**Background**

Riders who school strong horses want a double twisted wire snaffle: a bit with two cheek rings joined by two jointed mouthpieces of twisted wire. It is a severe bit for experienced hands. A saddlery hardware maker will add it to its range, at 3,000 bits a year.

**Goals**

- Pass the rein's pull to the mouth without leverage.
- Press at several places across the tongue and the bars of the jaw, not at one peak.
- Let each ring line up with its rein, swinging through at least 180 degrees.
- Keep the lips from being pinched at the rings, and show them no sharp ends.
- Look like old, dark brown iron tack.

**Constraints**

- Mouth size: the standard 5 inch (127 mm), within 3 mm when pulled straight. It is measured between the faces that stand at the corners of the lips.
- Each ring takes one cheek strap and one rein, each up to 19 mm wide, side by side.
- Rings: at least 60 mm across, so that they cannot be drawn into the mouth, and at most 80 mm overall, to lie neatly on the cheek.
- Load: a hard pull of 300 N on one rein leaves no permanent set, even if one mouthpiece takes it all.
- Mass: at most 160 g.
- Environment: saliva, chewing, rain and mud. The bit is often put away unrinsed and must not rust. Nothing may chip or flake in the mouth.
- Making: tooling must suit a run of a few thousand. Assembly is bench work with hand-loaded tools.

# The design

**What the pull asks for**

A hard pull of 300 N enters one ring, crosses the mouthpieces and presses the other ring on the cheek. Normally both mouthpieces share it. If the horse holds one slack with its tongue, the other takes all 300 N, and that case sizes the wire.

The lips set the second requirement. They lie against the place where ring and mouthpieces move on each other, so that place must stay put and stay closed.

**Where the bit hinges and folds**

| Choice | Options | Result |
|---|---|---|
| Ring to mouthpiece | Plain hoop sliding through the wire ends | Fewest features, but the hoop drags past the corner of the lips. Loses |
| | Separate pin through a forked ring | Fixed place, but adds a piece and a fastening beside the lips. Loses |
| | Straight journal in the ring, between two shoulders | Swings but cannot slide round. Chosen |
| Joints | Both in the middle | Both mouthpieces fold at one place. Two flat loops side by side take 2 × 11.2 = 22.4 mm. Loses |
| | One left and one right of the middle | Folds at two places. A loop lies beside a twist: 11.2 + 6.5 = 17.7 mm. Chosen |
| Ring size | 80 mm, the upper limit | Stress in a 5 mm hoop rises to about 290 MPa, and the pair gains about 11 g. Loses |
| | 68 mm | 58 mm clear inside, room for two 19 mm straps. Chosen |

Each mouthpiece is one long and one short link. The second mouthpiece runs the other way round, so each ring carries one link of each length and both chains have the same nominal length. The joints lie about 33 mm apart along the mouth.

**One wire makes a whole link**

A link is a single wire folded at its middle. The fold is the loop that joins its mate, the legs twist together, and the two tails curl in opposite directions round the journal as two eyes. No pin or bush is needed.

The eye is the weakest place, because it is an open hook. With 300 N on one mouthpiece, each of its two eyes carries 150 N if they share it evenly. In 3.2 mm wire at a mean radius of 4.75 mm, bending is 150 × 4.75 / 3.22 = 221 MPa. The tight curve raises this by a factor of 1.34, and direct tension adds 19 MPa: about 315 MPa. The same sum for 3.0 mm wire gives about 368 MPa. I therefore take 3.2 mm stainless 304, lightly drawn, and order it with a yield of at least 355 MPa. When both mouthpieces share the pull, the eyes see about 158 MPa.

The twist has a pitch of 12.2 mm. Two strands crush each other below about 3.14 wire diameters, which is 10 mm here. The long link has 5.8 turns and the short one 3.05. The odd part of a turn lays the long link's loop flat and stands the short link's loop on edge, each within about 8 degrees, so the loops interlock while all the eyes share one direction.

The loops are 4.8 mm wide inside and leave the mating wire 1.6 mm of play. From eye axis to the loop's centre line, the links reach 88.6 and 55.5 mm. Taut, they overlap by one wire: 88.6 + 55.5 − 3.2 = 140.9 mm between eye axes. Less one eye outside diameter of 12.7 mm, the mouth is 128.2 mm.

**A ring that traps four eyes**

The journal is 5.5 mm in diameter and the eyes' bore is 6.3 mm. The 0.8 mm of play lets the journal run as cast and lets each link rock a little. Each pair of eyes is 6.5 mm wide, so two pairs fill 13 mm of the 15 mm between shoulders. The remaining 2 mm keeps them free without opening a wide gap to the lips. The shoulders are 11 mm in diameter, 4.7 mm more than the bore, with rounded rims.

The hoop is 5 mm thick. Treated as a plain ring pulled across its diameter, its bending moment is 0.318 × 300 × 31.5 = 3,005 N·mm. Over a section modulus of 12.3 mm³ that is about 245 MPa. Cast 304 yields at about 205 MPa and would need a hoop of about 6 mm for a margin of 1.5. Stainless 420, quenched and tempered, would be strong enough, but may stain when put away unrinsed. I therefore take stainless 17-4 PH, which costs more but resists rust about as well as 304. Aged to 30 HRC, it yields at more than twice 245 MPa and keeps the hoop thin.

**How each piece is made**

| Piece | Count | Material | Process | What it asks of the shape |
|---|---|---|---|---|
| Cheek ring | 2 | Stainless 17-4 PH (cast as CB7Cu-1), 30 HRC | Investment cast from a two-part wax die; gates ground, solution treated and aged, tumbled | Round sections parted in the ring's mid plane; gradual flares, through which the heavy shoulders feed the hoop; filleted journal roots |
| Long link | 2 | Stainless 304 wire, 3.2 mm | Folded, twisted, closed round the journal in a die | Straight tails of about 31 mm for the eyes; rounded tips |
| Short link | 2 | The same wire | The same | The same loop pin, pitch and closing die |

Forging would suit the ring at larger numbers, but it leaves flash on the journal. Nothing is bought in finished. The assembled bit is pickled, oxidised dark brown and oiled, with no plating or paint to chip.

**Closing a bit that has no fasteners**

1. Finish both rings first, since the journals cannot be reached later.
2. Twist one link of each length. Cross their tails open and pre-curl the tips.
3. Put both on the left ring's journal and close the eyes. The die sizes them from outside against a stop, which preserves the play.
4. Spread the other short hairpin, thread it through the long link's loop, squeeze it shut and twist it. Do the same with the other long hairpin in the short link's loop, then cross the tails of both open and pre-curl them.
5. Slide the right ring's journal between the four open tails and close them.
6. Proof-pull to 600 N through both mouthpieces. Evenly shared, this puts 150 N on each eye, as 300 N on one mouthpiece would if both its eyes pulled alike. It does not prove a single eye at 300 N.
7. Blend the tips and tool marks, then tumble, pickle, oxidise and oil.

**Check against the brief**

| Target | Verdict |
|---|---|
| Mouth 127 ± 3 mm | Met: 127 mm as it lies, 128.2 mm taut |
| No leverage | Met: rein and mouthpieces act on the same ring, with no shank |
| Pressure at several places | Met in layout: two joints, 33 mm apart; feel to be tested in use |
| Swing of 180 degrees | Met: 348 degrees, until the hoop lies on the mouthpieces |
| Rings 60 to 80 mm | Met: 68 mm across, 69.5 mm over the shoulders |
| Two 19 mm straps | Met: 38 mm of strap in 58 mm of clear width |
| 300 N without set | Met by calculation when both mouthpieces share it: hoop about 245 MPa, eyes about 158 MPa. Missed on one mouthpiece alone: the pull then lies off the journal's middle and can fall on one eye, 2 × 315 = 630 MPa against 355 MPa. The welding described below must cure this |
| Mass up to 160 g | Met: about 137 g |
| Lips not pinched, no sharp ends | To be tested: 2 mm of end play remains, and the tips are blended by hand |
| No rust, even unrinsed | Not shown yet: the 17-4 PH rings resist rust about as well as the 304 links, where 420 might stain. Browned sample rings, left unrinsed, have to confirm it |
| Nothing to chip | Met: no plating or paint |
| Dark brown look | Open until browned samples of both steels match old iron tack; wears bright where the links rub |
| 3,000 a year, bench assembly | To be tested: the threading and the final finishing need a first batch |

The unwelded eyes are the main trade-off. One eye uncurls at about 355 × 5.46 / 4.75 = 408 N, which is 1.6 kN over four eyes, or 0.8 kN on one mouthpiece. The bit must not be used to tie up a horse. Someone will do it all the same, and one eye may have to bear a whole 300 N pull, so each tip must be welded to its own strand. As a closed ring, that eye sees about 1.34 × 0.318 × 300 × 4.75 / 3.22 = 189 MPa, but the heat can soften drawn 304 to a yield of about 205 MPa, so the welded eye has to be tested. One hairpin of each length is also bent open and shut for threading, which lightly drawn 304 should bear; the first batch should confirm it.

The model that follows still has open eyes: the weld's size and heat have yet to be worked out, with the journal less than 1 mm away. Next, and both hold up its release:

1. Join sample eyes on a journal, check that they swing freely, pull a single eye to 300 N and measure any set, then pull it until it gives.
2. Cast sample rings in 17-4 PH, brown them together with sample links, compare both with old iron tack, and leave them unrinsed to see whether they rust.

design.py (build123d, millimetres) builds the pieces and their assembly, and ends with product, the parts list, where each made piece names the folder of its shop programs. Its other words: bodies: what moves as one, the first standing still; joints: a tree, each at 0 in the pose drawn; loops: pins that close a linkage; order: each copy with the way it comes from, and how far; show: about six seconds of the product at work; set: formed after fitting; along: threaded on before the wire is fixed; yearly: how many are made in a year; spec: the ratings, loads, sizes and flows of such a product.

FILE: design.py
"""Double twisted wire snaffle bit: two cast cheek rings and two jointed mouthpieces of twisted wire."""
from math import asin, atan2, cos, degrees, pi, radians, sin, tan

from build123d import *

MOUTH = 127  # as it lies; a little more when pulled taut
REIN_PULL = 300  # newtons, a hard pull

# Cheek ring
RING_STEEL = "stainless steel 17-4 PH"  # its casting grade, CB7Cu-1; bears being put away unrinsed
RING_HRC = 30  # solution treated and aged, so that a hard pull leaves the thin hoop round
RING_OD = 68
HOOP_D = 5
HOOP_R = (RING_OD - HOOP_D) / 2
JOURNAL_OFFSET = 30  # from the hoop's centre
JOURNAL_D = 5.5  # under the eyes
SHOULDER_D = 11
SHOULDER_GAP = 15  # four eyes and 2 of end play
SHOULDER_RIM = 1
SHOULDER_FILLET = 0.8
FLARE_FOOT = [(0, SHOULDER_D), (1.5, 9.6)]  # distance from the rim, diameter
FLARE_END = 90
# The hoop swells toward each shoulder: angle from the journal, centre-line radius, diameter
FLARE = [(26, 31.9, 7.6), (33, 32.2, 6.6), (40, 32.2, 6.1), (50, 32, 5.8), (60, 31.8, 5.5),
         (70, 31.6, 5.2), (80, HOOP_R, HOOP_D), (FLARE_END, HOOP_R, HOOP_D)]

# Links
WIRE_STEEL = "stainless steel 304"  # lightly drawn wire that bears saliva and rain, with no plating to chip
WIRE_D = 3.2
TIP_FILLET = 0.8
STRAND_GAP = 0.1
PITCH = 12.2  # left-handed
LONG_TURNS, LONG_LOOP = 5.8, 10.5  # its loop lies flat
SHORT_TURNS, SHORT_LOOP = 3.05, 11  # its loop stands on edge
LOOP_BORE = 4.8
EYE_BORE = JOURNAL_D + 0.8  # sized from outside by the closing die
EYE_WRAP = 303  # each tip is closed down onto its own strand, at the root of the twist

TWIST_R = (WIRE_D + STRAND_GAP) / 2
LOOP_R = (LOOP_BORE + WIRE_D) / 2
EYE_R = (EYE_BORE + WIRE_D) / 2
EYE_OD = EYE_BORE + 2 * WIRE_D
LAY = atan2(2 * pi * TWIST_R, PITCH)  # a strand's slope against the link's axis
TWIST_START = EYE_R / sin(LAY)
JOINT_REACH = TWIST_START + LONG_TURNS * PITCH + LONG_LOOP  # the short link rolls on the long one's nose
SPAN = MOUTH + EYE_OD  # between the journals

# Laid flat: the hoops droop to the floor, and the links splay in the play of their eyes
DROOP = degrees(asin((EYE_OD - HOOP_D) / 2 / (JOURNAL_OFFSET + HOOP_R)))
LEFT_YAW = -1.5
LONG_SEAT, SHORT_SEAT = -3.9, 3.6  # along the journal
NEAR_LONG_SPLAY, NEAR_SHORT_SPLAY = -3.3, 7.8
FAR_LONG_SPLAY, FAR_SHORT_SPLAY = -3.8, 7.8

# From there, each ring swings until it lies on the mouthpieces, and these fold either way
SWING_DOWN, SWING_UP = 170, 178
FOLD = 105

FINISH = "#4c3a25 steel"


def hoop_section(angle, radius):
    """The place of a section through the hoop."""
    return Pos(-JOURNAL_OFFSET, 0) * Rot(Z=angle) * Pos(radius, 0) * Rot(X=-90)


def make_cheek_ring():
    """The journal lies along Y about the origin, the hoop toward -X."""
    with BuildPart() as ring:
        # Half the journal, and a shoulder with a rounded rim
        with BuildSketch() as neck:
            Rectangle(JOURNAL_D / 2, SHOULDER_GAP / 2, align=Align.MIN)
            with Locations((0, SHOULDER_GAP / 2)):
                Rectangle(SHOULDER_D / 2, SHOULDER_RIM, align=Align.MIN)
            fillet(neck.vertices().group_by(Axis.Y)[1], SHOULDER_FILLET)
        revolve(axis=Axis.Y)
        # The flare grows out of the rim
        for rise, d in FLARE_FOOT:
            with BuildSketch(Pos(0, SHOULDER_GAP / 2 + SHOULDER_RIM + rise) * Rot(X=-90)):
                Circle(d / 2)
        for angle, radius, d in FLARE:
            with BuildSketch(hoop_section(angle, radius)):
                Circle(d / 2)
        loft()
        mirror(about=Plane.XZ)
        # Plain hoop from flare to flare
        with BuildSketch(hoop_section(FLARE_END, HOOP_R)):
            Circle(HOOP_D / 2)
        revolve(axis=Axis((-JOURNAL_OFFSET, 0, 0), (0, 0, 1)), revolution_arc=360 - 2 * FLARE_END)
    return ring.part


def folded(leg):
    """A whole wire from one leg: the other leg is the same, turned half round X."""
    return Wire([*leg.edges(), *(edge.rotate(Axis.X, 180) for edge in leg.edges())])


def link_path(turns, loop_length):
    """A link's centre line: the eyes lie about Y at the origin, the twist runs along +X to the loop."""
    helix = Plane.YZ.offset(TWIST_START) * Edge.make_helix(PITCH, turns * PITCH, TWIST_R, lefthand=True)
    neck, heading = helix @ 1, helix % 1
    # Half the loop, in its own plane: a flank arc from the neck, tangent to the nose arc at the apex
    apex = Vector(neck.X + loop_length, 0, 0)
    normal = heading.cross(apex - neck).normalized()
    across = Vector(1, 0, 0).cross(normal).normalized()
    centre = apex + across.cross(normal) * LOOP_R
    inward, chord = normal.cross(heading), centre - neck
    flank_r = (chord.length**2 - LOOP_R**2) / (2 * (chord.dot(inward) - LOOP_R))
    knee = centre + (chord - inward * flank_r).normalized() * LOOP_R
    with BuildLine() as leg:
        add(helix)
        root = Line(helix @ 0, helix @ 0 - (helix % 0) * TWIST_START * cos(LAY))
        ThreePointArc([(root @ 1).rotate(Axis.Y, -angle) for angle in (0, EYE_WRAP / 2, EYE_WRAP)])
        TangentArc(neck, knee, tangent=heading)
        TangentArc(apex, knee, tangent=across)
    return folded(leg)


def wire_along(path):
    """Round wire with rounded tips."""
    with BuildPart() as wire:
        with BuildSketch(Plane(path @ 0, z_dir=path % 0)):
            Circle(WIRE_D / 2)
        sweep(path=path)
        fillet(wire.faces().filter_by(GeomType.PLANE).edges(), TIP_FILLET)
    return wire.part


def make_long_link():
    return wire_along(link_path(LONG_TURNS, LONG_LOOP))


def make_short_link():
    return wire_along(link_path(SHORT_TURNS, SHORT_LOOP))


LEFT = Pos(-SPAN / 2, 0, EYE_OD / 2) * Rot(Z=LEFT_YAW)
RIGHT = Pos(SPAN / 2, 0, EYE_OD / 2) * Rot(Z=180)
NEAR_LONG = LEFT * Pos(0, LONG_SEAT) * Rot(Z=NEAR_LONG_SPLAY)
NEAR_SHORT = RIGHT * Pos(0, SHORT_SEAT) * Rot(Z=NEAR_SHORT_SPLAY)
FAR_LONG = RIGHT * Pos(0, LONG_SEAT) * Rot(Z=FAR_LONG_SPLAY)
FAR_SHORT = LEFT * Pos(0, SHORT_SEAT) * Rot(Z=FAR_SHORT_SPLAY)

if __name__ == "__main__":
    cheek_ring, long_link, short_link = make_cheek_ring(), make_long_link(), make_short_link()
    assembly = Compound(children=[
        LEFT * Rot(Y=-DROOP) * cheek_ring,  # Cheek ring-1
        RIGHT * Rot(Y=-DROOP) * cheek_ring,  # Cheek ring-2
        NEAR_LONG * long_link,  # Long link-1
        NEAR_SHORT * short_link,  # Short link-1
        FAR_LONG * long_link,  # Long link-2
        FAR_SHORT * short_link,  # Short link-2
    ])


def swing(name, on, moves, ring, back, forth):
    """A journal in a pair of eyes: it turns until the hoop lies on the mouthpieces."""
    # No joint keeps a setting: "hand" is the rider's, through the reins
    return {"name": name, "type": "hinge", "on": on, "moves": moves, "at": ring.position, "axis": Plane(ring).y_dir,
            "range": [-back, forth], "after": {"near fold": 0, "far fold": 0}, "holds_by": "hand", "lifted": True}


def fold(name, on, moves, long):
    """Two linked loops: they fold about a line toward the point where the journals' axes meet."""
    # They are a loose ball joint, and fold further than this hinge by rolling on each other
    at = (long * Pos(JOINT_REACH, 0)).position
    meeting = (RIGHT * Pos(0, SPAN / tan(radians(LEFT_YAW)))).position
    return {"name": name, "type": "hinge", "on": on, "moves": moves, "at": at, "axis": (at - meeting).normalized(),
            "range": [-FOLD, FOLD], "holds_by": "hand", "lifted": True}


product = {
    "name": "Double twisted wire snaffle bit",
    "yearly": 3000,
    "pieces": {
        "Cheek ring": {"folder": "cheek_ring", "material": RING_STEEL, "finish": FINISH},
        # "set" is two operations: twisting the hairpin off the ring, and closing the eyes on it
        "Long link": {"folder": "long_link", "material": WIRE_STEEL, "finish": FINISH, "set": True},
        "Short link": {"folder": "short_link", "material": WIRE_STEEL, "finish": FINISH, "set": True}},
    "bodies": {"near long": ["Long link-1"], "near short": ["Short link-1"], "far long": ["Long link-2"],
               "far short": ["Short link-2"], "left ring": ["Cheek ring-1"], "right ring": ["Cheek ring-2"]},
    "joints": [
        swing("left swing", "near long", "left ring", LEFT, SWING_DOWN, SWING_UP),
        fold("near fold", "near long", "near short", NEAR_LONG),
        swing("right swing", "near short", "right ring", RIGHT, SWING_DOWN, SWING_UP),
        swing("far swing", "left ring", "far short", LEFT, SWING_UP, SWING_DOWN),
        fold("far fold", "far short", "far long", FAR_LONG)],
    "loops": [{"between": ["far long", "right ring"], "at": RIGHT.position, "axis": Plane(RIGHT).y_dir}],
    # One twisted link of each length is closed on the left ring first, so that no loose pair is carried
    # A hairpin of the other length is threaded through each loop, and twisted with its mate swung up, clear of the rest
    # The right ring waits in its nest, and then slides in between their open tails
    "order": [{"put": ["Cheek ring-1"]},
              {"put": ["Long link-1"], "from": Plane(NEAR_LONG).x_dir, "travel": RING_OD},
              {"put": ["Short link-2"], "from": Plane(FAR_SHORT).x_dir, "travel": RING_OD},
              {"put": ["Cheek ring-2"], "from": [1, 0, 0], "travel": RING_OD},
              {"put": ["Short link-1"], "along": "Long link-1"},
              {"put": ["Long link-2"], "along": "Short link-2"}],
    "show": [{"move": {"left swing": left, "right swing": right, "near fold": angle}, "seconds": 1.5}
             for left, right, angle in [(90, 90, 0), (105, 45, 70), (90, 90, 0), (0, 0, 0)]],
    "spec": {"size": [267, RING_OD, None], "grams": 137, "use": "outdoor, wet",
             "loads": [{"on": "Cheek ring-1", "newtons": REIN_PULL, "way": [-1, 0, 0]},
                       {"on": "Cheek ring-2", "newtons": REIN_PULL, "way": [1, 0, 0]}]},
}
